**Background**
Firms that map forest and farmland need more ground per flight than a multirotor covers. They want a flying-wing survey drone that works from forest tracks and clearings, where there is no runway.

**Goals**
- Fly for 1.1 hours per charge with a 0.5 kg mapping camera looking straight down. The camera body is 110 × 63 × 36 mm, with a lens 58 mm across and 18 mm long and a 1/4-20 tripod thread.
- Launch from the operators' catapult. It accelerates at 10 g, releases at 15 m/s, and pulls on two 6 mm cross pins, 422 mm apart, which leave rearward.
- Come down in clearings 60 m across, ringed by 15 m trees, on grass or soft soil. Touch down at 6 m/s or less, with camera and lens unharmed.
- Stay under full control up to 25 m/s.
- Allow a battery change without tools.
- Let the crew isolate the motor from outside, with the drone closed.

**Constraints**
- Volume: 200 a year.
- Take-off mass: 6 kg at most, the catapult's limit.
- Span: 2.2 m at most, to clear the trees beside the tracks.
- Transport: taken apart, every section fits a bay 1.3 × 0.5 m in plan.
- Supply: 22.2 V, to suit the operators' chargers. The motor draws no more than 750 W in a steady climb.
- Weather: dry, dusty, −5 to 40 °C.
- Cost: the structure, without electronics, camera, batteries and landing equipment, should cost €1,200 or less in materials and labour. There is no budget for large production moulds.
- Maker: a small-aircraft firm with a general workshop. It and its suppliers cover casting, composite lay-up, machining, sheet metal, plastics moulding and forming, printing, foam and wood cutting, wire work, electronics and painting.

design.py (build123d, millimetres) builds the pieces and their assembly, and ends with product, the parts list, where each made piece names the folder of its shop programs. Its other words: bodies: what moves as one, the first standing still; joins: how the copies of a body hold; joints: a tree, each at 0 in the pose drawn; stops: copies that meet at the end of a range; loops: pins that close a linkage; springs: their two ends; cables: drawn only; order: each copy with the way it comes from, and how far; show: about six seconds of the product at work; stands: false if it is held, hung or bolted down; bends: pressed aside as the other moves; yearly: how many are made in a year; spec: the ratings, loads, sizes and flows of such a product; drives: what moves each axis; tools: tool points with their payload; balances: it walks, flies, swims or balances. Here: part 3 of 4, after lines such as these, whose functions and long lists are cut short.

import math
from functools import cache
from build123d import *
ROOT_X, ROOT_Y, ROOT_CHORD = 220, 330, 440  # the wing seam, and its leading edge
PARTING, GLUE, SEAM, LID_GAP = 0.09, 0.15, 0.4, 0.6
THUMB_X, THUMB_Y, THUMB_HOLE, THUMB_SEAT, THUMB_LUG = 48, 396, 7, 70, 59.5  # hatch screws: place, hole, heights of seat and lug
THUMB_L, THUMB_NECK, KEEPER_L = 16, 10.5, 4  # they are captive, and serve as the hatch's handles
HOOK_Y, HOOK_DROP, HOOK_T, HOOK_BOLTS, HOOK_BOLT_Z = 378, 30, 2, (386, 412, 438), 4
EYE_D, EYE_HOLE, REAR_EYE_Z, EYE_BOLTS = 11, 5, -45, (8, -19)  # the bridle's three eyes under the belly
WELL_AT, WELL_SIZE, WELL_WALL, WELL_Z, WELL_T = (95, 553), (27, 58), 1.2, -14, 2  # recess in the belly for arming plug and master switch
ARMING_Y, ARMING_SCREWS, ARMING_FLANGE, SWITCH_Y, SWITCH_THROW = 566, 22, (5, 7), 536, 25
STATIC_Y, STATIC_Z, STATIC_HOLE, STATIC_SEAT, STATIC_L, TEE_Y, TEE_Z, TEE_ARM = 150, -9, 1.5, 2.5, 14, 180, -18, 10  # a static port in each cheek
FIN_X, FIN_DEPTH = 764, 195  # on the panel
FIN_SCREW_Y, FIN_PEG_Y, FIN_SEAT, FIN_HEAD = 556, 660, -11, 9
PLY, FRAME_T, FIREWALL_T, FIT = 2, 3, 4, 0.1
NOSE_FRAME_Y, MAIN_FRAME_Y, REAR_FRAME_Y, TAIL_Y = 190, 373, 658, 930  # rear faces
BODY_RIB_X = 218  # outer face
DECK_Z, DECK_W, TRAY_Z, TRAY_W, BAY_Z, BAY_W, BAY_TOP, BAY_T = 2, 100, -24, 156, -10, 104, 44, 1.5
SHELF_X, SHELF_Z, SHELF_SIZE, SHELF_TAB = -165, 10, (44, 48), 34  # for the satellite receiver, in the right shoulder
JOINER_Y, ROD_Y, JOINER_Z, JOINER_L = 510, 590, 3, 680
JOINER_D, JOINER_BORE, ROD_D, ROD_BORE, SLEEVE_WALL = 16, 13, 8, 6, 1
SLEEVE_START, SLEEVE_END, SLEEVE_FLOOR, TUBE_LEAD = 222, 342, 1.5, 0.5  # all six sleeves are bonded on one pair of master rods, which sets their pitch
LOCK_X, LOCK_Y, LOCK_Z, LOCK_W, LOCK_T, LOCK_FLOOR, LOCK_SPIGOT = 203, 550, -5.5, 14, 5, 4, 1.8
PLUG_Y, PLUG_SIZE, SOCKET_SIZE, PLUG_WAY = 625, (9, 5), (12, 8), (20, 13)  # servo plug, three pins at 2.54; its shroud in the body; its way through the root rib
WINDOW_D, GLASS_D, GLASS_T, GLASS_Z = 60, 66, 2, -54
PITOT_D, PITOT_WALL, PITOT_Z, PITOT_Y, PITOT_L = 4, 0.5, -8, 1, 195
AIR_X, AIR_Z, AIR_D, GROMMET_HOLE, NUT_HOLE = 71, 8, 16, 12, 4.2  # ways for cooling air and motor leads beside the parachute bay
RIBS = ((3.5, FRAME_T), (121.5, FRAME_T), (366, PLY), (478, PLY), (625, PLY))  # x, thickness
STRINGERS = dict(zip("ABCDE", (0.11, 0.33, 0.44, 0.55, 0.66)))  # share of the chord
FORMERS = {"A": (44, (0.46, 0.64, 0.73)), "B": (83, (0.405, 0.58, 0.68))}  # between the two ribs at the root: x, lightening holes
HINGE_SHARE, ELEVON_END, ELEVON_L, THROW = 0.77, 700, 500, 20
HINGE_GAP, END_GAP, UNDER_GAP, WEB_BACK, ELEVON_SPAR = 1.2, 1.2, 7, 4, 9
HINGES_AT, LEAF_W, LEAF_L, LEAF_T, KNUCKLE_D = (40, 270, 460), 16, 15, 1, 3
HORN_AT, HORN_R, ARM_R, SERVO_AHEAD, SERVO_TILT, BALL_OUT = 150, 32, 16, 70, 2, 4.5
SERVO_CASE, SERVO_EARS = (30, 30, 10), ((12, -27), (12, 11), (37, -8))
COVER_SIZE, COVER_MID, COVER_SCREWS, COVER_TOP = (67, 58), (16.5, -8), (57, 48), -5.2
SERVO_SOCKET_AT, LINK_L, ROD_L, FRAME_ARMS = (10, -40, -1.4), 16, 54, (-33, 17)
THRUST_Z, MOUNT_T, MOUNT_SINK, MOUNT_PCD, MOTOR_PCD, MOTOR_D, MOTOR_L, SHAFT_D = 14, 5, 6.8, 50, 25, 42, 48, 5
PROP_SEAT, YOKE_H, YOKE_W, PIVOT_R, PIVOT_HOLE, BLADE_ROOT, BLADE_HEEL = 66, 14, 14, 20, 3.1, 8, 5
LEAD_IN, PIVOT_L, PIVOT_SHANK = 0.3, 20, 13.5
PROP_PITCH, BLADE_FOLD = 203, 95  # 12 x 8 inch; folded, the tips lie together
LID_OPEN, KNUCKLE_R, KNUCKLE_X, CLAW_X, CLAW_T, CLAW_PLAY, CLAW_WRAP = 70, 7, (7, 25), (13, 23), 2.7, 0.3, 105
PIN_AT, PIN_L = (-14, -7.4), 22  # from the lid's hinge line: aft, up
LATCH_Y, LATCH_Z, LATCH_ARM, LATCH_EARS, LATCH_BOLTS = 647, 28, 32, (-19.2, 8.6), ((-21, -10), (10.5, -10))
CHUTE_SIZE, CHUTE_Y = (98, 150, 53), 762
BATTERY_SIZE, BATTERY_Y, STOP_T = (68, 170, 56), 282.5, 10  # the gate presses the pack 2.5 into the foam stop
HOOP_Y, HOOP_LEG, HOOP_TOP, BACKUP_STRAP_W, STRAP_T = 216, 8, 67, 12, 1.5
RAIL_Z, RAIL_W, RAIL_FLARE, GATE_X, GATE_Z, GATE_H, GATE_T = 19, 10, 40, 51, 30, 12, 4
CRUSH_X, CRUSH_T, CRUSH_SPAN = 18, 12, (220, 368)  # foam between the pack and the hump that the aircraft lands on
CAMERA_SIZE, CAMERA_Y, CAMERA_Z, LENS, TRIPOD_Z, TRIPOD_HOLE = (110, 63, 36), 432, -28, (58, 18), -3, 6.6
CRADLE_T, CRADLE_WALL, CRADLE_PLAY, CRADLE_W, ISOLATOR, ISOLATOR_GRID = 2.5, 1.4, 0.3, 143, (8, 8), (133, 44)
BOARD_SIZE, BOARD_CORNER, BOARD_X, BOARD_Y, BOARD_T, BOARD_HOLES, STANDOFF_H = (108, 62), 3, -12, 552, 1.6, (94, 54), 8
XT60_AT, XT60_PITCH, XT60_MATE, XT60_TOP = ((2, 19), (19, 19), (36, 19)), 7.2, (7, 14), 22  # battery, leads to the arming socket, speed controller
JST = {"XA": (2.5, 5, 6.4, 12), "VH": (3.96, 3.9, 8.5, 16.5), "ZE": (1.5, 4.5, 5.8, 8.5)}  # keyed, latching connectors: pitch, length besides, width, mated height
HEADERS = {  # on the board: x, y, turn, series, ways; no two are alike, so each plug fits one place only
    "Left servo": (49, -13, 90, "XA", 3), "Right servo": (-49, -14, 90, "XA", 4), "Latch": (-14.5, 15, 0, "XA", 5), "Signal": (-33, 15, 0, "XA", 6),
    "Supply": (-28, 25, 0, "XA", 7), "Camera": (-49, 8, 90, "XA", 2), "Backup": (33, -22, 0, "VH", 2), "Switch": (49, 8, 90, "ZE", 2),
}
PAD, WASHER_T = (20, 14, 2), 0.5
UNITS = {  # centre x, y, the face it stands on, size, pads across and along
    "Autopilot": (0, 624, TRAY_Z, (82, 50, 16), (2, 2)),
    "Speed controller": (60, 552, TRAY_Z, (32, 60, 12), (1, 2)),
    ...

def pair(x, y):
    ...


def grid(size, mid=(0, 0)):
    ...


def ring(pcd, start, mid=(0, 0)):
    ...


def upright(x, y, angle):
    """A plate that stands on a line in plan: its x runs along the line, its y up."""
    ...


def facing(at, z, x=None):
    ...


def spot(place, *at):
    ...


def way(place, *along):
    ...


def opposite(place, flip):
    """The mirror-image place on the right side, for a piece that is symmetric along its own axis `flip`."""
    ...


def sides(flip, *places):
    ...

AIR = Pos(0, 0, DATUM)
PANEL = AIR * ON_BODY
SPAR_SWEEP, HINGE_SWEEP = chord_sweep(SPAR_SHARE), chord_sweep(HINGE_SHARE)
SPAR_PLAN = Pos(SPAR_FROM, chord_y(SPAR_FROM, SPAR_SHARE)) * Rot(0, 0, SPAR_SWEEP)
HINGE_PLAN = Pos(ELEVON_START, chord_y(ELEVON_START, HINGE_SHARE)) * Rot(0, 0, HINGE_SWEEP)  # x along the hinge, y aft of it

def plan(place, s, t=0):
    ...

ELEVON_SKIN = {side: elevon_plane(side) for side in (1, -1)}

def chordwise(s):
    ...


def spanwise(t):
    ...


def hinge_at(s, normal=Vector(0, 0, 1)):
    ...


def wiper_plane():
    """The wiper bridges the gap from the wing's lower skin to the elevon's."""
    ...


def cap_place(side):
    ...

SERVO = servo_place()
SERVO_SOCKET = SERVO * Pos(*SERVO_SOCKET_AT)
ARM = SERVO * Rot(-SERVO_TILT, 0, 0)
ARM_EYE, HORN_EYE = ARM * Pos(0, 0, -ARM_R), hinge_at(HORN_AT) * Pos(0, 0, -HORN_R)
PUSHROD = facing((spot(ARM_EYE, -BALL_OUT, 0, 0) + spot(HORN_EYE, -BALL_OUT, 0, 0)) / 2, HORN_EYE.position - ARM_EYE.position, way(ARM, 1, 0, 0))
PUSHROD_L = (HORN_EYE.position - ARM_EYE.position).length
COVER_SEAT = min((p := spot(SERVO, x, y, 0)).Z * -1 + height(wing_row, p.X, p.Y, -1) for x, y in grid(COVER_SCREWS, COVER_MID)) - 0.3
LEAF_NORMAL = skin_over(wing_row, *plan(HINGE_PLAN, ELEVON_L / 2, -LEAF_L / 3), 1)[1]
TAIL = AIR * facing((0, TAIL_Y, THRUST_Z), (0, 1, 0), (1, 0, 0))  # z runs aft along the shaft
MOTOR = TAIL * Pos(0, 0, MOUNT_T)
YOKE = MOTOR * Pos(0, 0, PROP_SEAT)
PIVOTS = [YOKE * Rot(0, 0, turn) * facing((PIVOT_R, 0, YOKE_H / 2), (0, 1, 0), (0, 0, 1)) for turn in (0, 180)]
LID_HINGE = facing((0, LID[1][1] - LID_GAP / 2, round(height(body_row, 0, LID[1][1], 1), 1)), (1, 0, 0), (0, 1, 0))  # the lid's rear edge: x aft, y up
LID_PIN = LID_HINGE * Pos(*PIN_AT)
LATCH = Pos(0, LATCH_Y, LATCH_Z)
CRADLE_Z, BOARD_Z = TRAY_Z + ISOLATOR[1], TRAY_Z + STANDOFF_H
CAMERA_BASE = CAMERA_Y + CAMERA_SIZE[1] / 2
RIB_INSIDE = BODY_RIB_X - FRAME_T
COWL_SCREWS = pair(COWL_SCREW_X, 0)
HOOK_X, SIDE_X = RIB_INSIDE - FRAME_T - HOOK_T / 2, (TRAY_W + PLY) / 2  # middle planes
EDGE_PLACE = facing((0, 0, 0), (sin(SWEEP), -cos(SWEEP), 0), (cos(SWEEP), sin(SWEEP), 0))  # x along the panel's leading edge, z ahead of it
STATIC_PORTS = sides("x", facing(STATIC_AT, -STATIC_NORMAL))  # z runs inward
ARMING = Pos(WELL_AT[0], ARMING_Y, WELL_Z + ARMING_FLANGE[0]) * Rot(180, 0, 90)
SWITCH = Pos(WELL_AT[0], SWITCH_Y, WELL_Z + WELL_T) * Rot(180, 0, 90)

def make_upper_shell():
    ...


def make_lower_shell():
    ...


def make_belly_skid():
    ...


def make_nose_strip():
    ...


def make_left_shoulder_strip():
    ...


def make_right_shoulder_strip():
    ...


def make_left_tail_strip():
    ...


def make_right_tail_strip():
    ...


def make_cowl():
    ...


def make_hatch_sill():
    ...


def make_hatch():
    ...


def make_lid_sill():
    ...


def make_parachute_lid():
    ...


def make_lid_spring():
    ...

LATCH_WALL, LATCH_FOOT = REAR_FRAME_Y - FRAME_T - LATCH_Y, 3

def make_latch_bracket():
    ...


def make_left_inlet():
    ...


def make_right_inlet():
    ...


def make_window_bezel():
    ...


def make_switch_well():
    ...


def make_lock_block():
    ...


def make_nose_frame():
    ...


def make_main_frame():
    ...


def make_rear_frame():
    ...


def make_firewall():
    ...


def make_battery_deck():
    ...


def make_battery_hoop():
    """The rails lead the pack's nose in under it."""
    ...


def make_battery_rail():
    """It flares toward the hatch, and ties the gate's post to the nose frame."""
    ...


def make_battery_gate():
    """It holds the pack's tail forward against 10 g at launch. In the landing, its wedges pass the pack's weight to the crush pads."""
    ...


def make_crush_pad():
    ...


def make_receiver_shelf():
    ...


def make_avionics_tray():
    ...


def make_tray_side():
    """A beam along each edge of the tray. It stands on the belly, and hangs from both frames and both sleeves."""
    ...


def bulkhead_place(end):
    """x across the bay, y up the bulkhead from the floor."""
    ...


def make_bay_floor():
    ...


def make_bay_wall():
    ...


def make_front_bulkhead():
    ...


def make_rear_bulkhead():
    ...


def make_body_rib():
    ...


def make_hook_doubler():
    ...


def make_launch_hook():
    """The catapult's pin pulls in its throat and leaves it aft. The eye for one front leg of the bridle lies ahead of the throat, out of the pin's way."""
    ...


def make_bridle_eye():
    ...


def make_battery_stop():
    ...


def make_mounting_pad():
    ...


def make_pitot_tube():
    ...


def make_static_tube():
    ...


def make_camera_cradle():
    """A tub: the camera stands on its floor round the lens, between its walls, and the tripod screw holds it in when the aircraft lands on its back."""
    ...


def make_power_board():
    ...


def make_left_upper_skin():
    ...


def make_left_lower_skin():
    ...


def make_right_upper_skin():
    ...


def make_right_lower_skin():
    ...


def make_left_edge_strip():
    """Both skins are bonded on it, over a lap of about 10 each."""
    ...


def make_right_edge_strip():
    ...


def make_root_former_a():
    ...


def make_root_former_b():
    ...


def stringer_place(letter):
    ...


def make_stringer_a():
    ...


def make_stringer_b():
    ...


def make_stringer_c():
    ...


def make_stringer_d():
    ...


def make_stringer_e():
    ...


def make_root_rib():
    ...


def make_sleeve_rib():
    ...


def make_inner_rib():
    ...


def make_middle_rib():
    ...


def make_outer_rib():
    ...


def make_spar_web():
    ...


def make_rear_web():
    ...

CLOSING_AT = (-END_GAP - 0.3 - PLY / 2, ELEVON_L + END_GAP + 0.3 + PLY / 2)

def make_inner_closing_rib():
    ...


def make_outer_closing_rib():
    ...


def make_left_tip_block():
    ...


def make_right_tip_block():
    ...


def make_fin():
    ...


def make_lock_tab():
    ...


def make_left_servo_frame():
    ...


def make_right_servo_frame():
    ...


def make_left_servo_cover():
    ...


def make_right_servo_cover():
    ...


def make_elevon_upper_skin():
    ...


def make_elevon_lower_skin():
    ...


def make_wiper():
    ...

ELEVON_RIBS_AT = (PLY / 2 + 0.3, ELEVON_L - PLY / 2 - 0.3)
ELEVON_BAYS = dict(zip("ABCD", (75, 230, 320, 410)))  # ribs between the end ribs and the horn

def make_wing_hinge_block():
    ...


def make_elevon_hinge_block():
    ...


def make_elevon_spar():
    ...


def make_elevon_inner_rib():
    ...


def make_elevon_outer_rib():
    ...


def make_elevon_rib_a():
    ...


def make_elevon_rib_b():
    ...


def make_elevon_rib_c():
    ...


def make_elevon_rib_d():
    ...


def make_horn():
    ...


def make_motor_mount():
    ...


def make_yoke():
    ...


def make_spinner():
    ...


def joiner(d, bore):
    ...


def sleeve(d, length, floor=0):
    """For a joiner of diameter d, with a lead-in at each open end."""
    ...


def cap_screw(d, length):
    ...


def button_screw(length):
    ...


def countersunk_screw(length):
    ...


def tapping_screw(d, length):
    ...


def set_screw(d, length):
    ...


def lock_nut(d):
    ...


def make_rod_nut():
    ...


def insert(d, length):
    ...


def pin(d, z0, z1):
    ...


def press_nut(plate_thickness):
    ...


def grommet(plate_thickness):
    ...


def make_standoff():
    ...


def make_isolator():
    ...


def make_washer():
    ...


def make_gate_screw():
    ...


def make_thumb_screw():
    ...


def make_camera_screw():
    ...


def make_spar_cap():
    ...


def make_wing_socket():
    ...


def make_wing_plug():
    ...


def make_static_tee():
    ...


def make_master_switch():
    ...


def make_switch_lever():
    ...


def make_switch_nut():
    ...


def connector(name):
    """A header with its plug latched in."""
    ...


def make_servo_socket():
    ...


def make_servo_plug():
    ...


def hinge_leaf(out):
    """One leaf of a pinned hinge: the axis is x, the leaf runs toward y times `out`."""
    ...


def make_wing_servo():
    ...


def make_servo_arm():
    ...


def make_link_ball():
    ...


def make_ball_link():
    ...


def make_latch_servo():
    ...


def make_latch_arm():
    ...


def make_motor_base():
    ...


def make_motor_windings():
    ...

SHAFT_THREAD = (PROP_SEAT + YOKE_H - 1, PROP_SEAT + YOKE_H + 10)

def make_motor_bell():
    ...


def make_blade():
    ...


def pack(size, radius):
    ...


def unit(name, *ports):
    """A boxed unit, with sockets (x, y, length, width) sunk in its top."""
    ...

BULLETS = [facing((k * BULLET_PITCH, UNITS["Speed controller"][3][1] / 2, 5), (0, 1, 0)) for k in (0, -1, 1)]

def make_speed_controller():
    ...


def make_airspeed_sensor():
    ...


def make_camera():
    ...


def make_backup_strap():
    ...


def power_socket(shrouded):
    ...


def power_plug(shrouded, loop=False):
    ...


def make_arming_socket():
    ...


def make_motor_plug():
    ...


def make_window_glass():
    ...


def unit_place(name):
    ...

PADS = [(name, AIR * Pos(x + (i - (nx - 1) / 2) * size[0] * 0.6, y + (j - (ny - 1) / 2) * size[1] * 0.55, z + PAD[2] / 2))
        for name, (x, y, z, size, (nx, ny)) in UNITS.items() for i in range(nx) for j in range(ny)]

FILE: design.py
RIGHT = opposite(PANEL, "x")
DOWN, INWARD = Rot(180, 0, 0), Rot(0, -90, 0)
SLEEVE_L = SLEEVE_END - SLEEVE_START


def across(x, y, z):
    return AIR * facing((x, y, z), (1, 0, 0), (0, 1, 0))


def cross_frame(back, thickness=FRAME_T):
    return AIR * upright(0, back - thickness / 2, 0)


def on_wings(place, shape, flip="z"):
    return [p * shape for p in sides(flip, PANEL * place)]


def on_board(name):
    x, y, turn = HEADERS[name][:3]
    return AIR * ON_BOARD * Pos(x, y) * Rot(0, 0, turn) * connector(name)


def copies(shape, places):
    return [place * shape for place in places]


EYES = [PANEL * eye * INWARD for eye in (ARM_EYE, HORN_EYE)]
ROD_ENDS = [PANEL * PUSHROD * turn * Pos(0, 0, -PUSHROD_L / 2) for turn in (Pos(), DOWN)]
ISOLATORS = [AIR * Pos(x, y, TRAY_Z) for x, y in grid(ISOLATOR_GRID, (0, CAMERA_Y))]
STANDOFFS = [AIR * Pos(x, y, TRAY_Z) for x, y in grid(BOARD_HOLES, (BOARD_X, BOARD_Y))]
ON_BOARD = Pos(BOARD_X, BOARD_Y, BOARD_Z + BOARD_T)
SOCKETS = [AIR * ON_BOARD * Pos(*XT60_AT[k]) * Rot(0, 0, turn) for k, turn in ((0, 0), (2, 180))]
HOOK_HEADS = sides("y", *[across(BODY_RIB_X, y, HOOK_BOLT_Z) for y in HOOK_BOLTS])
EYE_HEADS = [AIR * facing((x, REAR_FRAME_Y - FRAME_T, z), (0, -1, 0)) for x, z in pair(*EYE_BOLTS)]
WING_LEAVES, ELEVON_LEAVES = (sides("x", *[PANEL * hinge_at(s, normal) for s in HINGES_AT]) for normal in (LEAF_NORMAL, ELEVON_SKIN[1].z_dir))
LEVER = AIR * SWITCH * Pos(0, 0, 6.9)
LEVER_ON = LEVER * Rot(0, -SWITCH_THROW / 2, 0)

if __name__ == "__main__":
    assembly = Compound(children=[
        AIR * make_lower_shell(),  # Lower shell-1
        AIR * make_upper_shell(),  # Upper shell-1
        AIR * make_belly_skid(),  # Belly skid-1
        AIR * make_nose_strip(),  # Nose strip-1
        AIR * make_left_shoulder_strip(),  # Left shoulder strip-1
        AIR * make_right_shoulder_strip(),  # Right shoulder strip-1
        AIR * make_left_tail_strip(),  # Left tail strip-1
        AIR * make_right_tail_strip(),  # Right tail strip-1
        *copies(make_crush_pad(), sides("z", AIR * upright(CRUSH_X, 0, 90))),  # Crush pad
        AIR * make_hatch(),  # Hatch-1
        AIR * make_hatch_sill(),  # Hatch sill-1
        *copies(insert(3, 6), [AIR * Pos(x, y, THUMB_LUG) for x, y in pair(THUMB_X, THUMB_Y)]),  # Hatch insert
        *copies(insert(3, KEEPER_L), [AIR * Pos(x, y, THUMB_SEAT) for x, y in pair(THUMB_X, THUMB_Y)]),  # Screw keeper
        *copies(make_thumb_screw(), [AIR * Pos(x, y, THUMB_SEAT) for x, y in pair(THUMB_X, THUMB_Y)]),  # Hatch screw
        AIR * make_left_inlet(),  # Left inlet-1
        AIR * make_right_inlet(),  # Right inlet-1
        AIR * make_cowl(),  # Cowl-1
        *copies(cap_screw(3, 10), [TAIL * Pos(x, y, 3) for x, y in COWL_SCREWS]),  # Cowl screw
        AIR * make_window_bezel(),  # Window bezel-1
        AIR * Pos(0, CAMERA_Y, GLASS_Z + GLUE) * make_window_glass(),  # Window glass-1
        AIR * facing((0, PITOT_Y, PITOT_Z), (0, 1, 0)) * make_pitot_tube(),  # Pitot tube-1
        *copies(make_static_tube(), [AIR * place * Pos(0, 0, STATIC_SEAT) for place in STATIC_PORTS]),  # Static tube
        AIR * Pos(0, TEE_Y, TEE_Z) * make_static_tee(),  # Static tee-1
        cross_frame(NOSE_FRAME_Y) * make_nose_frame(),  # Nose frame-1
        cross_frame(MAIN_FRAME_Y) * make_main_frame(),  # Main frame-1
        cross_frame(REAR_FRAME_Y) * make_rear_frame(),  # Rear frame-1
        cross_frame(TAIL_Y, FIREWALL_T) * make_firewall(),  # Firewall-1
        *copies(press_nut(FIREWALL_T), [TAIL * Pos(x, y, -FIREWALL_T) * DOWN for x, y in (*ring(MOUNT_PCD, 45), *COWL_SCREWS)]),  # Firewall nut
        AIR * facing((AIR_X, REAR_FRAME_Y, AIR_Z), (0, 1, 0)) * grommet(FRAME_T),  # Frame grommet-1
        AIR * facing((AIR_X, TAIL_Y, AIR_Z), (0, 1, 0)) * grommet(FIREWALL_T),  # Firewall grommet-1
        AIR * Pos(0, 0, DECK_Z - PLY / 2) * make_battery_deck(),  # Battery deck-1
        AIR * Pos(0, 0, TRAY_Z - PLY / 2) * make_avionics_tray(),  # Avionics tray-1
        *copies(make_tray_side(), sides("z", AIR * upright(SIDE_X, 0, 90))),  # Tray side
        AIR * Pos(SHELF_X, MAIN_FRAME_Y, SHELF_Z - PLY / 2) * make_receiver_shelf(),  # Receiver shelf-1
        AIR * Pos(0, 0, BAY_Z - BAY_T / 2) * make_bay_floor(),  # Bay floor-1
        *copies(make_bay_wall(), sides("z", AIR * upright((BAY_W + BAY_T) / 2, 0, 90))),  # Bay wall
        AIR * bulkhead_place("front") * make_front_bulkhead(),  # Front bulkhead-1
        AIR * bulkhead_place("rear") * make_rear_bulkhead(),  # Rear bulkhead-1
        *copies(make_body_rib(), sides("z", AIR * upright(BODY_RIB_X - FRAME_T / 2, 0, 90))),  # Body rib
        *copies(make_hook_doubler(), sides("z", AIR * upright(RIB_INSIDE - FRAME_T / 2, 0, 90))),  # Hook doubler
        *copies(make_launch_hook(), sides("z", AIR * upright(HOOK_X, 0, 90))),  # Launch hook
        *copies(make_washer(), HOOK_HEADS),  # Hook washer
        *copies(button_screw(14), [place * Pos(0, 0, WASHER_T) for place in HOOK_HEADS]),  # Hook screw
        *copies(lock_nut(3), [place * Pos(0, 0, -2 * FRAME_T - HOOK_T) * DOWN for place in HOOK_HEADS]),  # Hook nut
        cross_frame(REAR_FRAME_Y + HOOK_T, HOOK_T) * make_bridle_eye(),  # Bridle eye-1
        *copies(make_washer(), EYE_HEADS),  # Eye washer
        *copies(button_screw(10), [place * Pos(0, 0, WASHER_T) for place in EYE_HEADS]),  # Eye screw
        *copies(lock_nut(3), [place * Pos(0, 0, -FRAME_T - HOOK_T) * DOWN for place in EYE_HEADS]),  # Eye nut
        across(-BODY_RIB_X, JOINER_Y, JOINER_Z) * sleeve(JOINER_D, 2 * BODY_RIB_X),  # Main centre sleeve-1
        across(-BODY_RIB_X, ROD_Y, JOINER_Z) * sleeve(ROD_D, 2 * BODY_RIB_X),  # Rear centre sleeve-1
        across(-JOINER_L / 2, JOINER_Y, JOINER_Z) * joiner(JOINER_D, JOINER_BORE),  # Main joiner-1
        across(-JOINER_L / 2, ROD_Y, JOINER_Z) * joiner(ROD_D, ROD_BORE),  # Rear joiner-1
        *copies(make_lock_block(), sides("y", AIR * Pos(LOCK_X, LOCK_Y, LOCK_Z))),  # Lock block
        *copies(make_lock_tab(), sides("y", AIR * Pos(LOCK_X, LOCK_Y, LOCK_Z + LOCK_T / 2))),  # Lock tab
        *copies(cap_screw(4, 10), sides("y", AIR * Pos(LOCK_X, LOCK_Y, LOCK_Z - LOCK_FLOOR) * DOWN)),  # Lock screw
        *copies(make_wing_socket(), sides("y", AIR * Pos(ROOT_X, PLUG_Y, 0))),  # Wing socket
        *copies(make_wing_plug(), sides("y", AIR * Pos(ROOT_X, PLUG_Y, 0))),  # Wing plug

        PANEL * make_left_upper_skin(),  # Left upper skin-1
        PANEL * make_left_lower_skin(),  # Left lower skin-1
        RIGHT * make_right_upper_skin(),  # Right upper skin-1
        RIGHT * make_right_lower_skin(),  # Right lower skin-1
        PANEL * EDGE_PLACE * make_left_edge_strip(),  # Left edge strip-1
        opposite(PANEL * EDGE_PLACE, "x") * make_right_edge_strip(),  # Right edge strip-1
        *on_wings(upright(RIBS[0][0], 0, 90), make_root_rib()),  # Root rib
        *on_wings(upright(RIBS[1][0], 0, 90), make_sleeve_rib()),  # Sleeve rib
        *on_wings(upright(RIBS[2][0], 0, 90), make_inner_rib()),  # Inner rib
        *on_wings(upright(RIBS[3][0], 0, 90), make_middle_rib()),  # Middle rib
        *on_wings(upright(RIBS[4][0], 0, 90), make_outer_rib()),  # Outer rib
        *on_wings(upright(FORMERS["A"][0], 0, 90), make_root_former_a()),  # Root former A
        *on_wings(upright(FORMERS["B"][0], 0, 90), make_root_former_b()),  # Root former B
        *on_wings(stringer_place("A"), make_stringer_a()),  # Stringer A
        *on_wings(stringer_place("B"), make_stringer_b()),  # Stringer B
        *on_wings(stringer_place("C"), make_stringer_c()),  # Stringer C
        *on_wings(stringer_place("D"), make_stringer_d()),  # Stringer D
        *on_wings(stringer_place("E"), make_stringer_e()),  # Stringer E
        *on_wings(upright(*plan(SPAR_PLAN, 0), SPAR_SWEEP), make_spar_web()),  # Spar web
        *on_wings(cap_place(1), make_spar_cap()),  # Upper spar cap
        *on_wings(cap_place(-1), make_spar_cap()),  # Lower spar cap
        *on_wings(spanwise(-WEB_BACK - PLY / 2), make_rear_web()),  # Rear web
        *on_wings(chordwise(CLOSING_AT[0]), make_inner_closing_rib()),  # Inner closing rib
        *on_wings(chordwise(CLOSING_AT[1]), make_outer_closing_rib()),  # Outer closing rib
        *copies(sleeve(JOINER_D, SLEEVE_L, SLEEVE_FLOOR), sides("y", across(SLEEVE_START, JOINER_Y, JOINER_Z))),  # Main wing sleeve
        *copies(sleeve(ROD_D, SLEEVE_L, SLEEVE_FLOOR), sides("y", across(SLEEVE_START, ROD_Y, JOINER_Z))),  # Rear wing sleeve
        PANEL * make_left_tip_block(),  # Left tip block-1
        RIGHT * make_right_tip_block(),  # Right tip block-1
        *on_wings(Pos(FIN_X, 0, 0), make_fin(), "x"),  # Fin
        *on_wings(Pos(FIN_X, FIN_SCREW_Y, FIN_SEAT), insert(4, 6), "y"),  # Fin insert

        *on_wings(Pos(FIN_X, FIN_SCREW_Y, FIN_HEAD), cap_screw(4, 25), "y"),  # Fin screw

        *on_wings(ELEVON_SKIN[1].location, make_elevon_upper_skin()),  # Elevon upper skin
        *on_wings(ELEVON_SKIN[-1].location, make_elevon_lower_skin()),  # Elevon lower skin
        *on_wings(spanwise(ELEVON_SPAR), make_elevon_spar()),  # Elevon spar
        *on_wings(chordwise(ELEVON_RIBS_AT[0]), make_elevon_inner_rib()),  # Elevon inner rib
        *on_wings(chordwise(ELEVON_RIBS_AT[1]), make_elevon_outer_rib()),  # Elevon outer rib
        *on_wings(chordwise(ELEVON_BAYS["A"]), make_elevon_rib_a()),  # Elevon rib A
        *on_wings(chordwise(ELEVON_BAYS["B"]), make_elevon_rib_b()),  # Elevon rib B
        *on_wings(chordwise(ELEVON_BAYS["C"]), make_elevon_rib_c()),  # Elevon rib C
        *on_wings(chordwise(ELEVON_BAYS["D"]), make_elevon_rib_d()),  # Elevon rib D
        *on_wings(hinge_at(HORN_AT) * facing((0, 0, 0), (1, 0, 0), (0, 1, 0)), make_horn()),  # Horn
        *on_wings(wiper_plane().location, make_wiper()),  # Wiper
        *copies(hinge_leaf(-1), WING_LEAVES),  # Wing hinge leaf
        *copies(hinge_leaf(1), ELEVON_LEAVES),  # Elevon hinge leaf
        *copies(make_wing_hinge_block(), WING_LEAVES),  # Wing hinge block
        *copies(make_elevon_hinge_block(), ELEVON_LEAVES),  # Elevon hinge block
        PANEL * SERVO * make_left_servo_frame(),  # Left servo frame-1
        opposite(PANEL * SERVO, "x") * make_right_servo_frame(),  # Right servo frame-1
        PANEL * SERVO * make_left_servo_cover(),  # Left servo cover-1
        opposite(PANEL * SERVO, "x") * make_right_servo_cover(),  # Right servo cover-1
        *copies(tapping_screw(2.2, 9.5), sides("y", *[PANEL * SERVO * Pos(x, y, COVER_SEAT) * DOWN for x, y in grid(COVER_SCREWS, COVER_MID)])),  # Cover screw
        *on_wings(SERVO, make_wing_servo()),  # Wing servo
        *on_wings(ARM, make_servo_arm(), "y"),  # Servo arm
        *copies(tapping_screw(2.2, 6.5), sides("y", *[PANEL * SERVO * Pos(x, y, 1) for x, y in SERVO_EARS])),  # Servo screw
        *on_wings(SERVO_SOCKET, make_servo_socket(), "y"),  # Servo socket
        *on_wings(SERVO_SOCKET, make_servo_plug(), "y"),  # Servo plug
        *on_wings(PUSHROD * Pos(0, 0, ROD_L / 2), pin(2, -ROD_L, 0), "y"),  # Pushrod
        *copies(make_ball_link(), sides("x", *ROD_ENDS)),  # Ball link
        *copies(make_rod_nut(), sides("x", *[end * Pos(0, 0, LINK_L) for end in ROD_ENDS])),  # Rod nut
        *copies(make_link_ball(), sides("y", *[eye * Pos(0, 0, BALL_OUT) for eye in EYES])),  # Link ball
        *copies(cap_screw(2, 10), sides("y", *[eye * Pos(0, 0, BALL_OUT + 2) for eye in EYES])),  # Link screw
        *copies(lock_nut(2), sides("y", *[eye * Pos(0, 0, -PLY / 2) * DOWN for eye in EYES])),  # Link nut

        TAIL * make_motor_mount(),  # Motor mount-1
        *copies(cap_screw(3, 12), [MOTOR * Pos(x, y) for x, y in ring(MOUNT_PCD, 45)]),  # Mount screw
        *copies(countersunk_screw(10), [TAIL * Pos(x, y, 0.04) * DOWN for x, y in ring(MOTOR_PCD, 0)]),  # Motor screw
        MOTOR * make_motor_base(),  # Motor base-1
        MOTOR * make_motor_windings(),  # Motor windings-1
        MOTOR * make_motor_bell(),  # Motor bell-1
        YOKE * make_yoke(),  # Yoke-1
        YOKE * facing((0, 2 + 5, YOKE_H / 2), (0, 1, 0)) * set_screw(3, 5),  # Yoke set screw-1
        YOKE * Pos(0, 0, YOKE_H) * make_spinner(),  # Spinner-1
        *copies(make_blade(), [pivot * Rot(0, 0, 90 - BLADE_FOLD) for pivot in PIVOTS]),  # Blade
        *copies(cap_screw(3, PIVOT_L), [pivot * Pos(0, 0, YOKE_W / 2) for pivot in PIVOTS]),  # Blade screw
        *copies(lock_nut(3), [pivot * Pos(0, 0, -YOKE_W / 2) * DOWN for pivot in PIVOTS]),  # Blade nut

        AIR * make_parachute_lid(),  # Parachute lid-1
        AIR * make_lid_sill(),  # Lid sill-1
        AIR * LID_PIN * Pos(0, 0, -PIN_L / 2) * pin(3, 0, PIN_L),  # Lid pin-1
        AIR * LID_PIN * make_lid_spring(),  # Lid spring-1
        *copies(press_nut(FRAME_T), [AIR * facing((x, REAR_FRAME_Y, LATCH_Z + z), (0, 1, 0)) for x, z in LATCH_BOLTS]),  # Frame nut
        *copies(cap_screw(3, 8), [AIR * LATCH * facing((x, LATCH_WALL - LATCH_FOOT, z), (0, -1, 0)) for x, z in LATCH_BOLTS]),  # Bracket screw
        AIR * LATCH * make_latch_bracket(),  # Latch bracket-1
        AIR * LATCH * make_latch_servo(),  # Latch servo-1
        AIR * LATCH * make_latch_arm(),  # Latch arm-1
        *copies(tapping_screw(2, 8), [AIR * LATCH * Pos(x, 0, 2.5) for x in LATCH_EARS]),  # Latch screw
        AIR * Pos(0, CHUTE_Y, BAY_Z) * pack(CHUTE_SIZE, 14),  # Parachute-1

        AIR * Pos(0, BATTERY_Y, DECK_Z) * pack(BATTERY_SIZE, 3),  # Battery-1
        AIR * upright(0, HOOP_Y, 0) * make_battery_hoop(),  # Battery hoop-1
        *copies(make_battery_rail(), sides("z", AIR * Pos(0, 0, RAIL_Z))),  # Battery rail
        AIR * make_battery_gate(),  # Battery gate-1
        *copies(press_nut(FRAME_T), [AIR * facing((x, MAIN_FRAME_Y - FRAME_T, z), (0, -1, 0)) for x, z in pair(GATE_X, GATE_Z)]),  # Gate nut
        *copies(make_gate_screw(), [AIR * facing((x, MAIN_FRAME_Y + GATE_T, z), (0, 1, 0)) for x, z in pair(GATE_X, GATE_Z)]),  # Gate screw
        AIR * Pos(*UNITS["Backup pack"][:2]) * make_backup_strap(),  # Backup strap-1
        AIR * facing((0, NOSE_FRAME_Y + STOP_T / 2, 22), (0, 1, 0), (1, 0, 0)) * make_battery_stop(),  # Battery stop-1
        AIR * Pos(0, CAMERA_Y, CAMERA_Z) * make_camera(),  # Camera-1
        AIR * make_camera_cradle(),  # Camera cradle-1
        AIR * facing((0, CAMERA_BASE + CRADLE_T, TRIPOD_Z), (0, 1, 0)) * make_camera_screw(),  # Camera screw-1
        *copies(make_isolator(), ISOLATORS),  # Isolator
        *copies(lock_nut(3), [place * Pos(0, 0, -PLY) * DOWN for place in ISOLATORS]),  # Tray nut
        *copies(lock_nut(3), [place * Pos(0, 0, ISOLATOR[1] + CRADLE_T) for place in ISOLATORS]),  # Cradle nut
        AIR * Pos(BOARD_X, BOARD_Y, BOARD_Z) * make_power_board(),  # Power board-1
        on_board("Left servo"),  # Left servo connector-1
        on_board("Right servo"),  # Right servo connector-1
        on_board("Latch"),  # Latch connector-1
        on_board("Signal"),  # Signal connector-1
        on_board("Supply"),  # Supply connector-1
        on_board("Camera"),  # Camera connector-1
        on_board("Backup"),  # Backup connector-1
        on_board("Switch"),  # Switch connector-1
        *copies(make_standoff(), STANDOFFS),  # Standoff
        *copies(button_screw(5), [place * Pos(0, 0, -PLY) * DOWN for place in STANDOFFS]),  # Standoff screw
        *copies(button_screw(5), [place * Pos(0, 0, STANDOFF_H + BOARD_T) for place in STANDOFFS]),  # Board screw
        SOCKETS[0] * power_socket(shrouded=True),  # Battery socket-1
        SOCKETS[1] * power_socket(shrouded=False),  # Power socket-1
        SOCKETS[0] * power_plug(shrouded=False),  # Battery plug-1
        SOCKETS[1] * power_plug(shrouded=True),  # Controller plug-1
        AIR * make_switch_well(),  # Switch well-1
        AIR * ARMING * make_arming_socket(),  # Arming socket-1
        *copies(tapping_screw(2.2, 6.5), [AIR * ARMING * Pos(x, y, ARMING_FLANGE[1]) for x, y in pair(ARMING_SCREWS / 2, 0)]),  # Socket screw
        AIR * ARMING * power_plug(shrouded=True, loop=True),  # Arming plug-1
        AIR * SWITCH * make_master_switch(),  # Master switch-1
        LEVER_ON * make_switch_lever(),  # Switch lever-1
        AIR * SWITCH * Pos(0, 0, WELL_T) * make_switch_nut(),  # Switch nut-1
        *copies(make_motor_plug(), [unit_place("Speed controller") * place for place in BULLETS]),  # Motor plug
        *copies(make_mounting_pad(), [place for _, place in PADS]),  # Mounting pad
        unit_place("Autopilot") * unit("Autopilot", *[(x, y, 10, 4) for x in (-28, -14, 0, 14, 28) for y in (-16, 16)]),  # Autopilot-1
        unit_place("Speed controller") * make_speed_controller(),  # Speed controller-1
        unit_place("Telemetry radio") * unit("Telemetry radio", (-12, 8, 10, 4)),  # Telemetry radio-1
        unit_place("Control receiver") * unit("Control receiver", (0, 14, 10, 4)),  # Control receiver-1
        unit_place("Airspeed sensor") * make_airspeed_sensor(),  # Airspeed sensor-1
        unit_place("Satellite receiver") * unit("Satellite receiver", (14, 8, 4, 12)),  # Satellite receiver-1
        unit_place("Backup pack") * pack(UNITS["Backup pack"][3], 2),  # Backup pack-1
    ])


# ---- The product
RED, PLAIN, PRINTED, BLACK = "#d8200c paint", "plywood", "dark grey plastic", "black plastic"
UP, BELOW, AFT, AHEAD = [0, 0, 1], [0, 0, -1], [0, 1, 0], [0, -1, 0]


def made(material, finish, *names, **words):
    return {name: {"folder": name.lower().replace(" ", "_"), "material": material, "finish": finish, **words} for name in names}


def standard(size, *names, **words):
    return {name: {"bought": size, **words} for name in names}


def bought(what, material, finish, grams, **words):
    return {"bought": what, "material": material, "finish": finish, "grams": grams, **words}


def thread(male, d, pitch, start, end):
    return {"male": male, "d": d, "pitch": pitch, "from": list(start), "to": list(end)}


def each(name, *numbers):
    return [f"{name}-{n}" for n in numbers]


def one(*names):
    return [f"{name}-1" for name in names]


def share(name, n, count):
    """The copies of a piece that belong to wing n."""
    return each(name, *range((n - 1) * count + 1, n * count + 1))


def glued(base, *others):
    return [[base, other, "glue"] for other in others]


def xyz(v, s=1):
    """A point or direction as a list; s = -1 gives its mirror image on the right side."""
    x, y, z = tuple(v)
    return [round(s * x, 4), round(y, 4), round(z, 4)]


def axial(v, s):
    """An axis of turning, so that the same angle means the same move on both wings."""
    x, y, z = tuple(v)
    return [round(x, 6), round(s * y, 6), round(s * z, 6)]


def put(names, come=UP, travel=150):
    return {"put": [names] if isinstance(names, str) else names, "from": xyz(come), "travel": travel}


def lead(names, *moves, **words):
    return {"put": [names] if isinstance(names, str) else names, "path": [xyz(move) for move in moves], **words}


def group(name, first, *steps):
    return {"group": name, "steps": [{"put": [first]}, *steps]}


MOTOR_UNIT = "brushless outrunner motor 42 x 48, 500 KV, 750 W, shaft 5 with M5 end"
WING_SERVO = "digital wing servo 30 x 10 x 35, metal gears, 0.6 N m at 6 V"
LATCH_SERVO = "micro servo 13 g, metal gears and 32 mm aluminium arm, 0.22 N m at 6 V"
HINGE = "pinned nylon flap hinge 16 x 30"
BALL_JOINT = "ball link M2, nylon eye with brass ball"
ELEVON_RIBS = ["Elevon inner rib", "Elevon outer rib", *[f"Elevon rib {letter}" for letter in ELEVON_BAYS]]
FOAM_WEBS = [*[f"Root former {letter}" for letter in FORMERS], *[f"Stringer {letter}" for letter in STRINGERS]]
SEAM_STRIPS = ["Nose strip", "Left shoulder strip", "Right shoulder strip", "Left tail strip", "Right tail strip"]
MASTER_SWITCH = "miniature on-off lever switch, single pole, bush M6 x 0.75, 3 A"

PIECES = {
    **made("ABS", RED, "Lower shell", "Upper shell", "Belly skid", "Left upper skin", "Left lower skin", "Right upper skin",
           "Right lower skin", "Elevon upper skin", "Elevon lower skin"),
    **made("ABS", "white plastic", "Left edge strip", "Right edge strip"),
    **made("PA12", RED, "Cowl", "Hatch", "Parachute lid", "Fin", "Left servo cover", "Right servo cover"),
    **made("PA12", PRINTED, "Hatch sill", "Lid sill", "Latch bracket", "Window bezel", "Lock block",
           "Left servo frame", "Right servo frame", "Left tip block", "Right tip block", "Camera cradle", "Battery gate", "Switch well",
           "Wing hinge block", "Elevon hinge block", *SEAM_STRIPS),
    **made("PA12", "#c9bfae plastic", "Left inlet", "Right inlet"),
    **made("plywood", PLAIN, "Nose frame", "Main frame", "Rear frame", "Firewall", "Battery deck", "Battery hoop", "Avionics tray", "Bay floor", "Bay wall", "Body rib",
           "Root rib", "Sleeve rib", "Inner rib", "Middle rib", "Outer rib", "Spar web", "Rear web", "Inner closing rib", "Outer closing rib",
           "Elevon spar", *ELEVON_RIBS, "Tray side", "Receiver shelf", "Battery rail", "Front bulkhead", "Rear bulkhead", "Hook doubler"),
    **made("PET", "#d8200c plastic", "Wiper", flexible=True),
    **made("foam", BLACK, "Battery stop", "Mounting pad", "Crush pad"),
    **made("foam", "white plastic", *FOAM_WEBS),
    **made("stainless steel 304", "stainless steel", "Launch hook"),
    **made("aluminium 6061-T6", "aluminium", "Lock tab", "Motor mount", "Yoke", "Spinner"),
    **made("aluminium 5052-H32", "aluminium", "Bridle eye", "Horn"),
    **made("brass C260", "brass", "Pitot tube", "Static tube"),
    **made("spring steel", "steel", "Lid spring"),
    **made("FR4", "green plastic", "Power board"),
    **standard("INSERT M3x6", "Hatch insert"),
    **standard("INSERT M4x6", "Fin insert"),
    **standard(f"INSERT M3x{KEEPER_L}", "Screw keeper"),
    **standard("ISO4762 M2x10", "Link screw"),
    **standard("ISO4762 M3x8", "Bracket screw"),
    **standard("ISO4762 M3x10", "Cowl screw"),  # this and every other screw in a plain metal thread carries a locking patch
    **standard("ISO4762 M3x12", "Mount screw"),
    **standard("ISO4762 M4x10", "Lock screw"),
    **standard("ISO7380 M3x5", "Standoff screw", "Board screw"),
    **standard("ISO7380 M3x10", "Eye screw"),
    **standard("ISO7380 M3x14", "Hook screw"),
    **standard("ISO7089 M3", "Hook washer", "Eye washer"),
    **standard("ISO10642 M3x10", "Motor screw"),
    **standard("ISO4026 M3x5", "Yoke set screw"),
    **standard("ISO4032 M2", "Rod nut"),
    **standard("ISO10511 M2", "Link nut"),
    **standard("ISO10511 M3", "Hook nut", "Eye nut", "Blade nut", "Tray nut", "Cradle nut"),
    **standard("TAPPING 2.2x6.5", "Servo screw", "Socket screw"),
    **standard("TAPPING 2.2x9.5", "Cover screw"),
    **standard(f"ROD M2x{ROD_L}", "Pushrod"),
    **standard(f"ISO2338 3x{PIN_L}", "Lid pin"),
    "Latch screw": bought("servo mounting screw 2 x 8, self-tapping", "steel", "zinc steel", 0.3, threads=[thread(True, 2, -0.9, (0, 0, 0), (0, 0, -8))]),
    "Fin screw": bought("nylon socket screw M4 x 25", "PA6", BLACK, 0.6, threads=[thread(True, 4, 0.7, (0, 0, 0), (0, 0, -25))]),  # it breaks before the wing tip does
    "Hatch screw": bought("captive thumb screw M3 x 16 with a reduced shank, nylon head", "PA6", BLACK, 1, threads=[thread(True, 3, 0.5, (0, 0, -THUMB_NECK), (0, 0, -THUMB_L))]),
    "Gate screw": bought("knurled thumb screw M3 x 8, with collar, head 12 x 7.5", "stainless steel 303", "stainless steel", 3.6, threads=[thread(True, 3, 0.5, (0, 0, 0), (0, 0, -8))]),
    "Blade screw": bought("propeller pivot screw M3 x 20, 12.9, with a plain shank 3 x 13.5", "steel", "blackened steel", 1.5,
                          threads=[thread(True, 3, 0.5, (0, 0, -PIVOT_SHANK), (0, 0, -PIVOT_L))]),
    "Camera screw": bought("slotted camera screw 1/4-20", "stainless steel", "stainless steel", 5, threads=[thread(True, 6.35, 1.27, (0, 0, 0), (0, 0, -6.5))]),
    **{name: bought(f"flanged press-in nut M3, knurled, for {t} mm plywood", "steel", "zinc steel", 0.6, threads=[thread(False, 3, 0.5, (0, 0, 0.8), (0, 0, 0.2 - t))])
       for name, t in (("Firewall nut", FIREWALL_T), ("Frame nut", FRAME_T), ("Gate nut", FRAME_T))},
    **{name: bought(f"push-in rubber cable bush, bore 8, for a 12 mm hole in a {t} mm panel", "rubber", "black rubber", 0.8, flexible=True)
       for name, t in (("Firewall grommet", FIREWALL_T), ("Frame grommet", FRAME_T))},
    "Standoff": bought("hexagon standoff M3 x 8, female-female, 5.5 across flats, brass", "brass", "brass", 1.41,
                       threads=[thread(False, 3, 0.5, (0, 0, z), (0, 0, STANDOFF_H / 2)) for z in (0, STANDOFF_H)]),
    "Isolator": bought("rubber buffer mount 8 x 8 M3, two studs 7 mm", "rubber", "black rubber", 1.6,
                       threads=[thread(True, 3, 0.5, (0, 0, 0), (0, 0, -7)), thread(True, 3, 0.5, (0, 0, ISOLATOR[1]), (0, 0, ISOLATOR[1] + 7))]),
    "Window glass": bought("toughened glass disc 66 x 2", "glass", "clear", 17),
    "Main joiner": bought("carbon fibre tube 16 x 13 x 680", "carbon fibre", BLACK, 72),
    "Rear joiner": bought("carbon fibre tube 8 x 6 x 680", "carbon fibre", BLACK, 23),
    "Main centre sleeve": bought("glass fibre sleeve tube 18 x 16.1 x 436", "glass fibre", "#d9d6a8 plastic", 40),
    "Rear centre sleeve": bought("glass fibre sleeve tube 10 x 8.1 x 436", "glass fibre", "#d9d6a8 plastic", 21),
    "Main wing sleeve": bought("glass fibre socket tube 18 x 16.1 x 121, one end closed", "glass fibre", "#d9d6a8 plastic", 12),
    "Rear wing sleeve": bought("glass fibre socket tube 10 x 8.1 x 121, one end closed", "glass fibre", "#d9d6a8 plastic", 6),
    "Upper spar cap": bought("pultruded carbon fibre strip 10 x 1", "carbon fibre", BLACK, 13),
    "Lower spar cap": bought("pultruded carbon fibre strip 10 x 1", "carbon fibre", BLACK, 13),
    "Wing socket": bought("shrouded servo socket, keyed and latching, three pins at 2.54, 3 A", "PA6", BLACK, 1),
    "Wing plug": bought("servo plug, keyed and latching, three pins at 2.54, 3 A", "PA6", BLACK, 1),
    **{f"{name} connector": bought(f"JST {series} board connector with its plug, {ways} ways, keyed and latching", "PA6", "white plastic", round(0.2 + JST[series][0] * ways / 12, 1))
       for name, (_, _, _, series, ways) in HEADERS.items()},
    "Master switch": bought(MASTER_SWITCH, "brass", "nickel plated", 2.9, threads=[thread(True, 6, 0.75, (0, 0, 0.5), (0, 0, 9))]),
    "Switch lever": bought(MASTER_SWITCH, "brass", "chrome", 0.9),
    "Switch nut": bought("panel nut M6 x 0.75, 8 across flats", "brass", "nickel plated", 0.5, threads=[thread(False, 6, 0.75, (0, 0, 0), (0, 0, 2))]),
    "Static tee": bought("hose tee for 3 mm bore", "PA6", "white plastic", 0.6),
    "Servo socket": bought("extension lead socket, three pins at 2.54, 3 A", "PA6", BLACK, 0.8),
    "Servo plug": bought("plug of the servo's lead, three pins at 2.54, 3 A", "PA6", BLACK, 0.8),
    "Wing hinge leaf": bought(HINGE, "PA6", "white plastic", 0.4),
    "Elevon hinge leaf": bought(HINGE, "PA6", "white plastic", 0.3),
    "Wing servo": bought(WING_SERVO, "aluminium", BLACK, 27),
    "Servo arm": bought(WING_SERVO, "aluminium", BLACK, 1),
    "Ball link": bought(BALL_JOINT, "PA6", BLACK, 0.4, threads=[thread(False, 2, 0.4, (0, 0, LINK_L), (0, 0, 6.5))]),
    "Link ball": bought(BALL_JOINT, "brass", "brass", 0.4),
    "Latch servo": bought(LATCH_SERVO, "PA6", BLACK, 12),
    "Latch arm": bought(LATCH_SERVO, "aluminium", "aluminium", 1.5),
    "Motor base": bought(MOTOR_UNIT, "aluminium", "black paint", 30, threads=[thread(False, 3, 0.5, (x, y, 0), (x, y, 6.5)) for x, y in ring(MOTOR_PCD, 0)]),
    "Motor windings": bought(MOTOR_UNIT, "copper", "copper", 90),
    "Motor bell": bought(MOTOR_UNIT, "steel", "black paint", 75, threads=[thread(True, SHAFT_D, 0.8, (0, 0, SHAFT_THREAD[0]), (0, 0, SHAFT_THREAD[1]))]),
    "Blade": bought("folding pusher propeller blade 12 x 8 inch, carbon, root 8, pivot 3", "carbon fibre", BLACK, 11),
    "Parachute": bought("packed parachute, 1.7 m canopy with pilot chute, lanyard and three-leg bridle", "fabric", "#f07818 fabric", 200),
    "Battery": bought("lithium polymer pack 6S 22.2 V 10 Ah, with balance lead, protection and thermistor", "battery", "#24457c plastic", 1350),
    "Backup pack": bought("lithium polymer pack 3S 11.1 V 450 mAh 30 C, with balance lead, protection and thermistor", "battery", "#24457c plastic", 45),
    "Backup strap": bought("hook-and-loop cinch strap 12 x 200", "fabric", "black fabric", 2, flexible=True),
    "Camera": bought("mapping camera 24 MP with 20 mm lens, 5 V 3 W", "ABS", BLACK, 420,
                     threads=[thread(False, 6.35, 1.27, (0, CAMERA_SIZE[1] / 2, TRIPOD_Z - CAMERA_Z), (0, CAMERA_SIZE[1] / 2 - 7, TRIPOD_Z - CAMERA_Z))]),
    "Battery socket": bought("XT60 board connector, male, 60 A", "PA6", "yellow plastic", 3.5),
    "Power socket": bought("XT60 board connector, female, 60 A", "PA6", "yellow plastic", 3.5),
    "Battery plug": bought("XT60 cable connector, female, 60 A", "PA6", "yellow plastic", 3.5),
    "Controller plug": bought("XT60 cable connector, male, 60 A", "PA6", "yellow plastic", 3.5),
    "Motor plug": bought("bullet plug 3.5 mm in its sleeve, 50 A", "brass", BLACK, 1),
    "Arming socket": bought("XT60 panel connector, female, 60 A", "PA6", "yellow plastic", 4),
    "Arming plug": bought("XT60 arming loop plug, 60 A", "PA6", "red plastic", 5),
    "Autopilot": bought("autopilot with two inertial units and barometer, 5 V 1.5 W", "ABS", BLACK, 38),
    "Speed controller": bought("brushless speed controller 6S 60 A with brake and three 3.5 mm sockets", "aluminium", "#b02020 paint", 60),
    "Telemetry radio": bought("telemetry radio 900 MHz with antenna, 5 V 1 W", "ABS", "grey plastic", 20),
    "Control receiver": bought("radio control receiver 2.4 GHz, 5 V 0.3 W", "ABS", BLACK, 12),
    "Airspeed sensor": bought("air-data sensor for airspeed and height, with a pitot and a static hose barb, 5 V 0.02 W", "ABS", "white plastic", 6),
    "Satellite receiver": bought("satellite receiver with compass and buzzer, 5 V 0.5 W", "ABS", BLACK, 30),
}

BODY_FRAMES = one("Nose frame", "Main frame", "Rear frame", "Firewall") + each("Body rib", 1, 2)
BOARD_SOCKETS, POWER_PLUGS = one("Battery socket", "Power socket"), one("Battery plug", "Controller plug")
CONNECTORS = [f"{name} connector-1" for name in HEADERS]
BODIES = {
    "airframe": one("Lower shell"),
    "propeller": one("Motor bell", "Yoke", "Yoke set screw", "Spinner") + each("Blade screw", 1, 2) + each("Blade nut", 1, 2),
    "first blade": ["Blade-1"],
    "second blade": ["Blade-2"],
    "latch arm": one("Latch arm"),
    "lid": one("Parachute lid"),
    "switch lever": one("Switch lever"),
}
JOINS = [
    *glued("Lower shell-1", *one("Upper shell", "Belly skid", "Window bezel", "Switch well", *SEAM_STRIPS), *BODY_FRAMES, *each("Tray side", 1, 2)),
    *glued("Upper shell-1", *one("Hatch sill", "Lid sill", "Left inlet", "Right inlet", *SEAM_STRIPS), *BODY_FRAMES, *each("Crush pad", 1, 2)),
    *glued("Window bezel-1", "Window glass-1"),
    *glued("Nose strip-1", *each("Static tube", 1, 2)),
    *glued("Nose frame-1", *one("Battery deck", "Battery stop", "Pitot tube", "Static tee"), *each("Battery rail", 1, 2)),  # the pitot tube's tip is steadied by its hole in the nose
    *glued("Main frame-1", *one("Battery deck", "Avionics tray", "Receiver shelf"), *each("Body rib", 1, 2), *each("Battery rail", 1, 2)),
    *glued("Rear frame-1", *one("Avionics tray", "Bay floor"), *each("Bay wall", 1, 2), *each("Body rib", 1, 2)),
    *glued("Firewall-1", "Bay floor-1", *each("Bay wall", 1, 2)),
    *[join for n in (1, 2) for join in (*glued(f"Tray side-{n}", *one("Avionics tray", "Main frame", "Rear frame", "Main centre sleeve", "Rear centre sleeve")),
                                        *glued(f"Bay wall-{n}", *one("Bay floor", "Front bulkhead", "Rear bulkhead")))],
    *glued("Tray side-1", "Switch well-1"),
    *[["Firewall-1", nut, "press"] for nut in share("Firewall nut", 1, 6)],
    *[["Rear frame-1", nut, "press"] for nut in each("Frame nut", 1, 2)],
    *[["Main frame-1", nut, "press"] for nut in each("Gate nut", 1, 2)],
    ["Rear frame-1", "Frame grommet-1", "snap"], ["Firewall-1", "Firewall grommet-1", "snap"],
    *[[seat, bush, "press"] for seat, name in (("Hatch sill-1", "Hatch insert"), ("Hatch-1", "Screw keeper")) for bush in each(name, 1, 2)],  # set with heat
    *glued("Lid sill-1", "Lid pin-1"),
    *[["Power board-1", socket, "solder"] for socket in BOARD_SOCKETS + CONNECTORS],
    *[[socket, plug, "press"] for socket, plug in zip(BOARD_SOCKETS + one("Arming socket"), POWER_PLUGS + one("Arming plug"))],  # sprung contacts
    *[["Speed controller-1", plug, "press"] for plug in share("Motor plug", 1, 3)],  # sprung contacts
    *[[held, "Backup strap-1", "tie"] for held in one("Backup pack", "Avionics tray")],
    *glued("Battery hoop-1", "Battery deck-1", *each("Battery rail", 1, 2)),
    ["Parachute-1", "Bay floor-1", "rests"],  # shut in by the bay and its lid
    *[[f"Mounting pad-{k + 1}", "Receiver shelf-1" if UNITS[name][2] == SHELF_Z else "Avionics tray-1", "glue"] for k, (name, _) in enumerate(PADS)],  # peelable tape
    *[[f"Mounting pad-{k + 1}", f"{name}-1", "glue"] for k, (name, _) in enumerate(PADS) if name != "Backup pack"],
]
SHAFT_AXIS, LID_AT, LATCH_AT = way(MOTOR, 0, 0, 1), (AIR * LID_HINGE).position, (AIR * LATCH).position
JOINTS = [
    {"name": "propeller", "type": "hinge", "on": "airframe", "moves": "propeller", "at": xyz(spot(MOTOR, 0, 0, MOTOR_L / 2)), "axis": xyz(SHAFT_AXIS)},
    *[{"name": name, "type": "hinge", "on": "propeller", "moves": name, "at": xyz(pivot.position), "axis": xyz(way(pivot, 0, 0, 1)), "range": [0, BLADE_FOLD], "holds_by": "load"}
      for name, pivot in zip(("first blade", "second blade"), PIVOTS)],
    {"name": "latch", "type": "hinge", "on": "airframe", "moves": "latch arm", "at": xyz(LATCH_AT + Vector(0, 0, 9)), "axis": UP, "range": [0, 90]},
    {"name": "lid", "type": "hinge", "on": "airframe", "moves": "lid", "at": xyz(LID_AT), "axis": [-1, 0, 0], "range": [0, LID_OPEN], "after": {"latch": 90},
     "holds_by": "load", "lifts_off": True},  # the airflow throws it on past this range and off its knuckles, and its lanyard draws the pilot chute
    {"name": "master switch", "type": "hinge", "on": "airframe", "moves": "switch lever", "at": xyz(LEVER.position), "axis": xyz(way(LEVER, 0, 1, 0)), "range": [0, SWITCH_THROW],
     "holds_by": one("Master switch", "Switch lever")},
]
DRIVES = [
    {"joint": "propeller", "by": ["Motor base-1", "Motor bell-1"], "rated": 0.6, "peak": 0.7, "speed": 57000},  # 33 A and 38 A
    {"joint": "latch", "by": ["Latch servo-1", "Latch arm-1"], "rated": 0.11, "peak": 0.22, "speed": 450},
]
LOOPS, WING_STEPS, WINGS_ON = [], [], []

for n, side, s in ((1, "Left", 1), (2, "Right", -1)):
    own = lambda *names: [f"{name}-{n}" for name in names]
    handed = lambda name: f"{side} {name}-1"
    along = lambda place, *v: xyz(way(PANEL * place, *v), s)
    scaled = lambda v, length: [length * c for c in v]
    wing, hinge_axis = side.lower(), axial(way(PANEL * ARM, 1, 0, 0), s)
    arm_end, horn_end = ([f"{name}-{2 * n - k}" for name in ("Link ball", "Link screw", "Link nut")] for k in (1, 0))
    links, rod_nuts = share("Ball link", n, 2), share("Rod nut", n, 2)
    ribs = own("Root rib", "Sleeve rib", "Inner rib", "Middle rib", "Outer rib")
    closing = own("Inner closing rib", "Outer closing rib")
    elevon_core = own("Elevon spar", *ELEVON_RIBS, "Horn")
    formers, stringers = own(*FOAM_WEBS[:2]), own(*FOAM_WEBS[2:])
    wing_blocks, elevon_blocks = share("Wing hinge block", n, 3), share("Elevon hinge block", n, 3)
    BODIES[f"{wing} elevon"] = own("Elevon upper skin", "Elevon lower skin") + elevon_core + share("Elevon hinge leaf", n, 3) + elevon_blocks + horn_end
    BODIES[f"{wing} servo arm"] = own("Servo arm") + arm_end
    BODIES[f"{wing} pushrod"] = own("Pushrod") + links + rod_nuts
    JOINS += [
        *glued(f"Body rib-{n}", *one("Main centre sleeve", "Rear centre sleeve"), *own("Lock block", "Wing socket", "Hook doubler")),
        [f"Wing socket-{n}", f"Wing plug-{n}", "press"],  # sprung contacts and a latch
        *glued(handed("lower skin"), handed("upper skin"), handed("tip block"), handed("servo frame"), *ribs, *closing, *own("Lower spar cap", "Rear web", "Wiper")),
        *glued(handed("upper skin"), handed("tip block"), *ribs, *closing, *own("Upper spar cap", "Rear web"), *share("Wing hinge leaf", n, 3)),
        *[join for half in ("lower skin", "upper skin") for join in glued(handed(half), handed("edge strip"), *formers, *stringers)],
        *glued(f"Spar web-{n}", *own("Upper spar cap", "Lower spar cap"), *ribs),
        *glued(handed("tip block"), *own("Spar web", "Upper spar cap", "Lower spar cap", "Rear web")),
        *glued(f"Rear web-{n}", *closing, *wing_blocks),
        *glued(f"Elevon spar-{n}", *elevon_core[1:], *elevon_blocks),
        *[[seat, leaf, "glue"] for seat, leaf in zip(wing_blocks + elevon_blocks, share("Wing hinge leaf", n, 3) + share("Elevon hinge leaf", n, 3))],
        *glued(handed("servo frame"), *own("Servo socket", "Inner rib", "Middle rib")),
        [f"Servo socket-{n}", f"Servo plug-{n}", "press"],  # sprung contacts
        *glued(f"Root rib-{n}", *own("Main wing sleeve", "Rear wing sleeve", "Lock tab")),
        *glued(f"Sleeve rib-{n}", *own("Main wing sleeve", "Rear wing sleeve")),
        *glued(f"Elevon lower skin-{n}", f"Elevon upper skin-{n}", *elevon_core),
        *glued(f"Elevon upper skin-{n}", *elevon_core, *share("Elevon hinge leaf", n, 3)),
        [f"Fin-{n}", f"Fin insert-{n}", "press"],  # set with heat
    ]
    JOINTS += [
        {"name": f"{wing} elevon", "type": "hinge", "on": "airframe", "moves": f"{wing} elevon", "at": xyz(spot(PANEL * hinge_at(ELEVON_L / 2), 0, 0, 0), s),
         "axis": hinge_axis, "range": [-THROW, THROW]},
        {"name": f"{wing} servo", "type": "hinge", "on": "airframe", "moves": f"{wing} servo arm", "at": xyz(spot(PANEL * ARM, 6, 0, 0), s), "axis": hinge_axis, "range": [-50, 50]},
        {"name": f"{wing} rod", "type": "hinge", "on": f"{wing} servo arm", "moves": f"{wing} pushrod", "at": xyz(spot(PANEL * ARM_EYE, -BALL_OUT, 0, 0), s), "axis": hinge_axis,
         "range": [-55, 55]},  # a ball joint that only swings in one plane
    ]
    LOOPS.append({"between": [f"{wing} pushrod", f"{wing} elevon"], "type": "ball", "at": xyz(spot(PANEL * HORN_EYE, -BALL_OUT, 0, 0), s), "axis": hinge_axis})
    DRIVES.append({"joint": f"{wing} elevon", "by": own("Wing servo", "Servo arm"), "rated": 0.6, "peak": 1.2, "speed": 200})

    up, down, out = along(Pos(), 0, 0, 1), along(Pos(), 0, 0, -1), [s, 0, 0]
    aft, inboard = along(HINGE_PLAN, 0, 1, 0), along(ARM, -1, 0, 0)
    off_wing, off_elevon = (along(hinge_at(0, normal), 0, 0, 1) for normal in (LEAF_NORMAL, ELEVON_SKIN[1].z_dir))
    over, under = along(SERVO, 0, 0, 1), along(SERVO, 0, 0, -1)
    WING_STEPS += [
        group(f"{wing} elevon", elevon_core[0], put(elevon_core[1:] + elevon_blocks, aft, 30), put(f"Elevon lower skin-{n}", down, 60),
              put(share("Elevon hinge leaf", n, 3) + share("Wing hinge leaf", n, 3), off_elevon, 30), put(f"Elevon upper skin-{n}", up, 30)),
        group(f"{wing} servo", handed("servo cover"), put(own("Wing servo", "Servo arm"), over, 40), put(share("Servo screw", n, 3), over, 20)),
        group(f"{wing} link", f"Pushrod-{n}", *[put(names, along(PUSHROD, 0, 0, end), 20) for end, nut, link, ball in zip((-1, 1), rod_nuts, links, (arm_end[0], horn_end[0]))
                                                for names in (nut, [link, ball])]),
        group(f"{wing} fin", f"Fin-{n}", put(f"Fin insert-{n}", up, 30)),
        group(f"{wing} wing", handed("lower skin"),
              put([f"Lower spar cap-{n}", handed("edge strip")], up, 60), put(handed("tip block"), up, 60), put(handed("servo frame"), over, 60), put(f"Servo socket-{n}", over, 30),
              put(f"Spar web-{n}", up, 60), put(ribs + formers, up, 70), put(stringers, up, 60), put(f"Rear web-{n}", up, 50), put(closing + wing_blocks, up, 50), put(f"Upper spar cap-{n}", up, 30),
              put(own("Main wing sleeve", "Rear wing sleeve"), [-s, 0, 0], 140), lead(f"Lock tab-{n}", [s * 30, 0, 0], scaled(up, 60)),
              put(f"@{wing} elevon", off_wing, 70), put(handed("upper skin"), up, 70), lead(f"Wiper-{n}", scaled(down, 4), scaled(aft, -22), scaled(down, 40)),
              lead(f"Servo plug-{n}", scaled(inboard, -8), scaled(along(SERVO, 0, 1, 0), 14), scaled(under, 40)), put(f"@{wing} servo", under, 50), put(share("Cover screw", n, 4), under, 20),
              put(f"@{wing} link", inboard, 20), put([arm_end[1], horn_end[1]], inboard, 20), put([arm_end[2], horn_end[2]], scaled(inboard, -1), 10)),
    ]
    WINGS_ON += [put(f"Wing plug-{n}", out, 20), put(f"@{wing} wing", out, 160), put(f"Lock screw-{n}", BELOW, 30), put(f"@{wing} fin", down, 30), put(f"Fin screw-{n}", up, 40)]

pads_of = lambda *names: [f"Mounting pad-{k + 1}" for k, (name, _) in enumerate(PADS) if name in names]
TRAY_UNITS = [name for name in UNITS if UNITS[name][2] == TRAY_Z]
HANDS = ((1, 1), (2, -1))
ORDER = [
    group("firewall", "Firewall-1", put(share("Firewall nut", 1, 6), AHEAD, 15), put("Firewall grommet-1", AFT, 15)),
    group("rear frame", "Rear frame-1", put(each("Frame nut", 1, 2) + one("Frame grommet", "Bridle eye"), AFT, 15), put(each("Eye washer", 1, 2), AHEAD, 10),
          put(each("Eye screw", 1, 2), AHEAD, 20), put(each("Eye nut", 1, 2), AFT, 12)),
    group("tray", "Avionics tray-1", put(share("Standoff", 1, 4) + share("Isolator", 1, 4), UP, 25), put(share("Standoff screw", 1, 4) + share("Tray nut", 1, 4), BELOW, 20),
          put(pads_of(*TRAY_UNITS), UP, 20), put(one(*TRAY_UNITS), UP, 30), {"put": one("Backup strap"), "in_place": "wound"},
          *[put(f"Tray side-{n}", [s, 0, 0], 15) for n, s in HANDS]),
    group("deck", "Battery deck-1", put("Battery hoop-1", UP, 20), *[lead(f"Battery rail-{n}", (-s * 22, 0, 0), (0, 200, 0)) for n, s in HANDS]),
    group("shelf", "Receiver shelf-1", put(pads_of("Satellite receiver"), UP, 20), put("Satellite receiver-1", UP, 30)),
    group("bay", "Bay floor-1", put(one("Front bulkhead", "Rear bulkhead"), UP, 20), *[put(f"Bay wall-{n}", [s, 0, 0], 15) for n, s in HANDS]),
    *[group(f"body rib {n}", f"Body rib-{n}", put([f"Lock block-{n}", f"Hook doubler-{n}"], [-s, 0, 0], 20), put(f"Launch hook-{n}", [-s, 0, 0], 20),
            put([f"Wing socket-{n}", *share("Hook washer", n, 3)], [s, 0, 0], 25), put(share("Hook screw", n, 3), [s, 0, 0], 25), put(share("Hook nut", n, 3), [-s, 0, 0], 12))
      for n, s in HANDS],
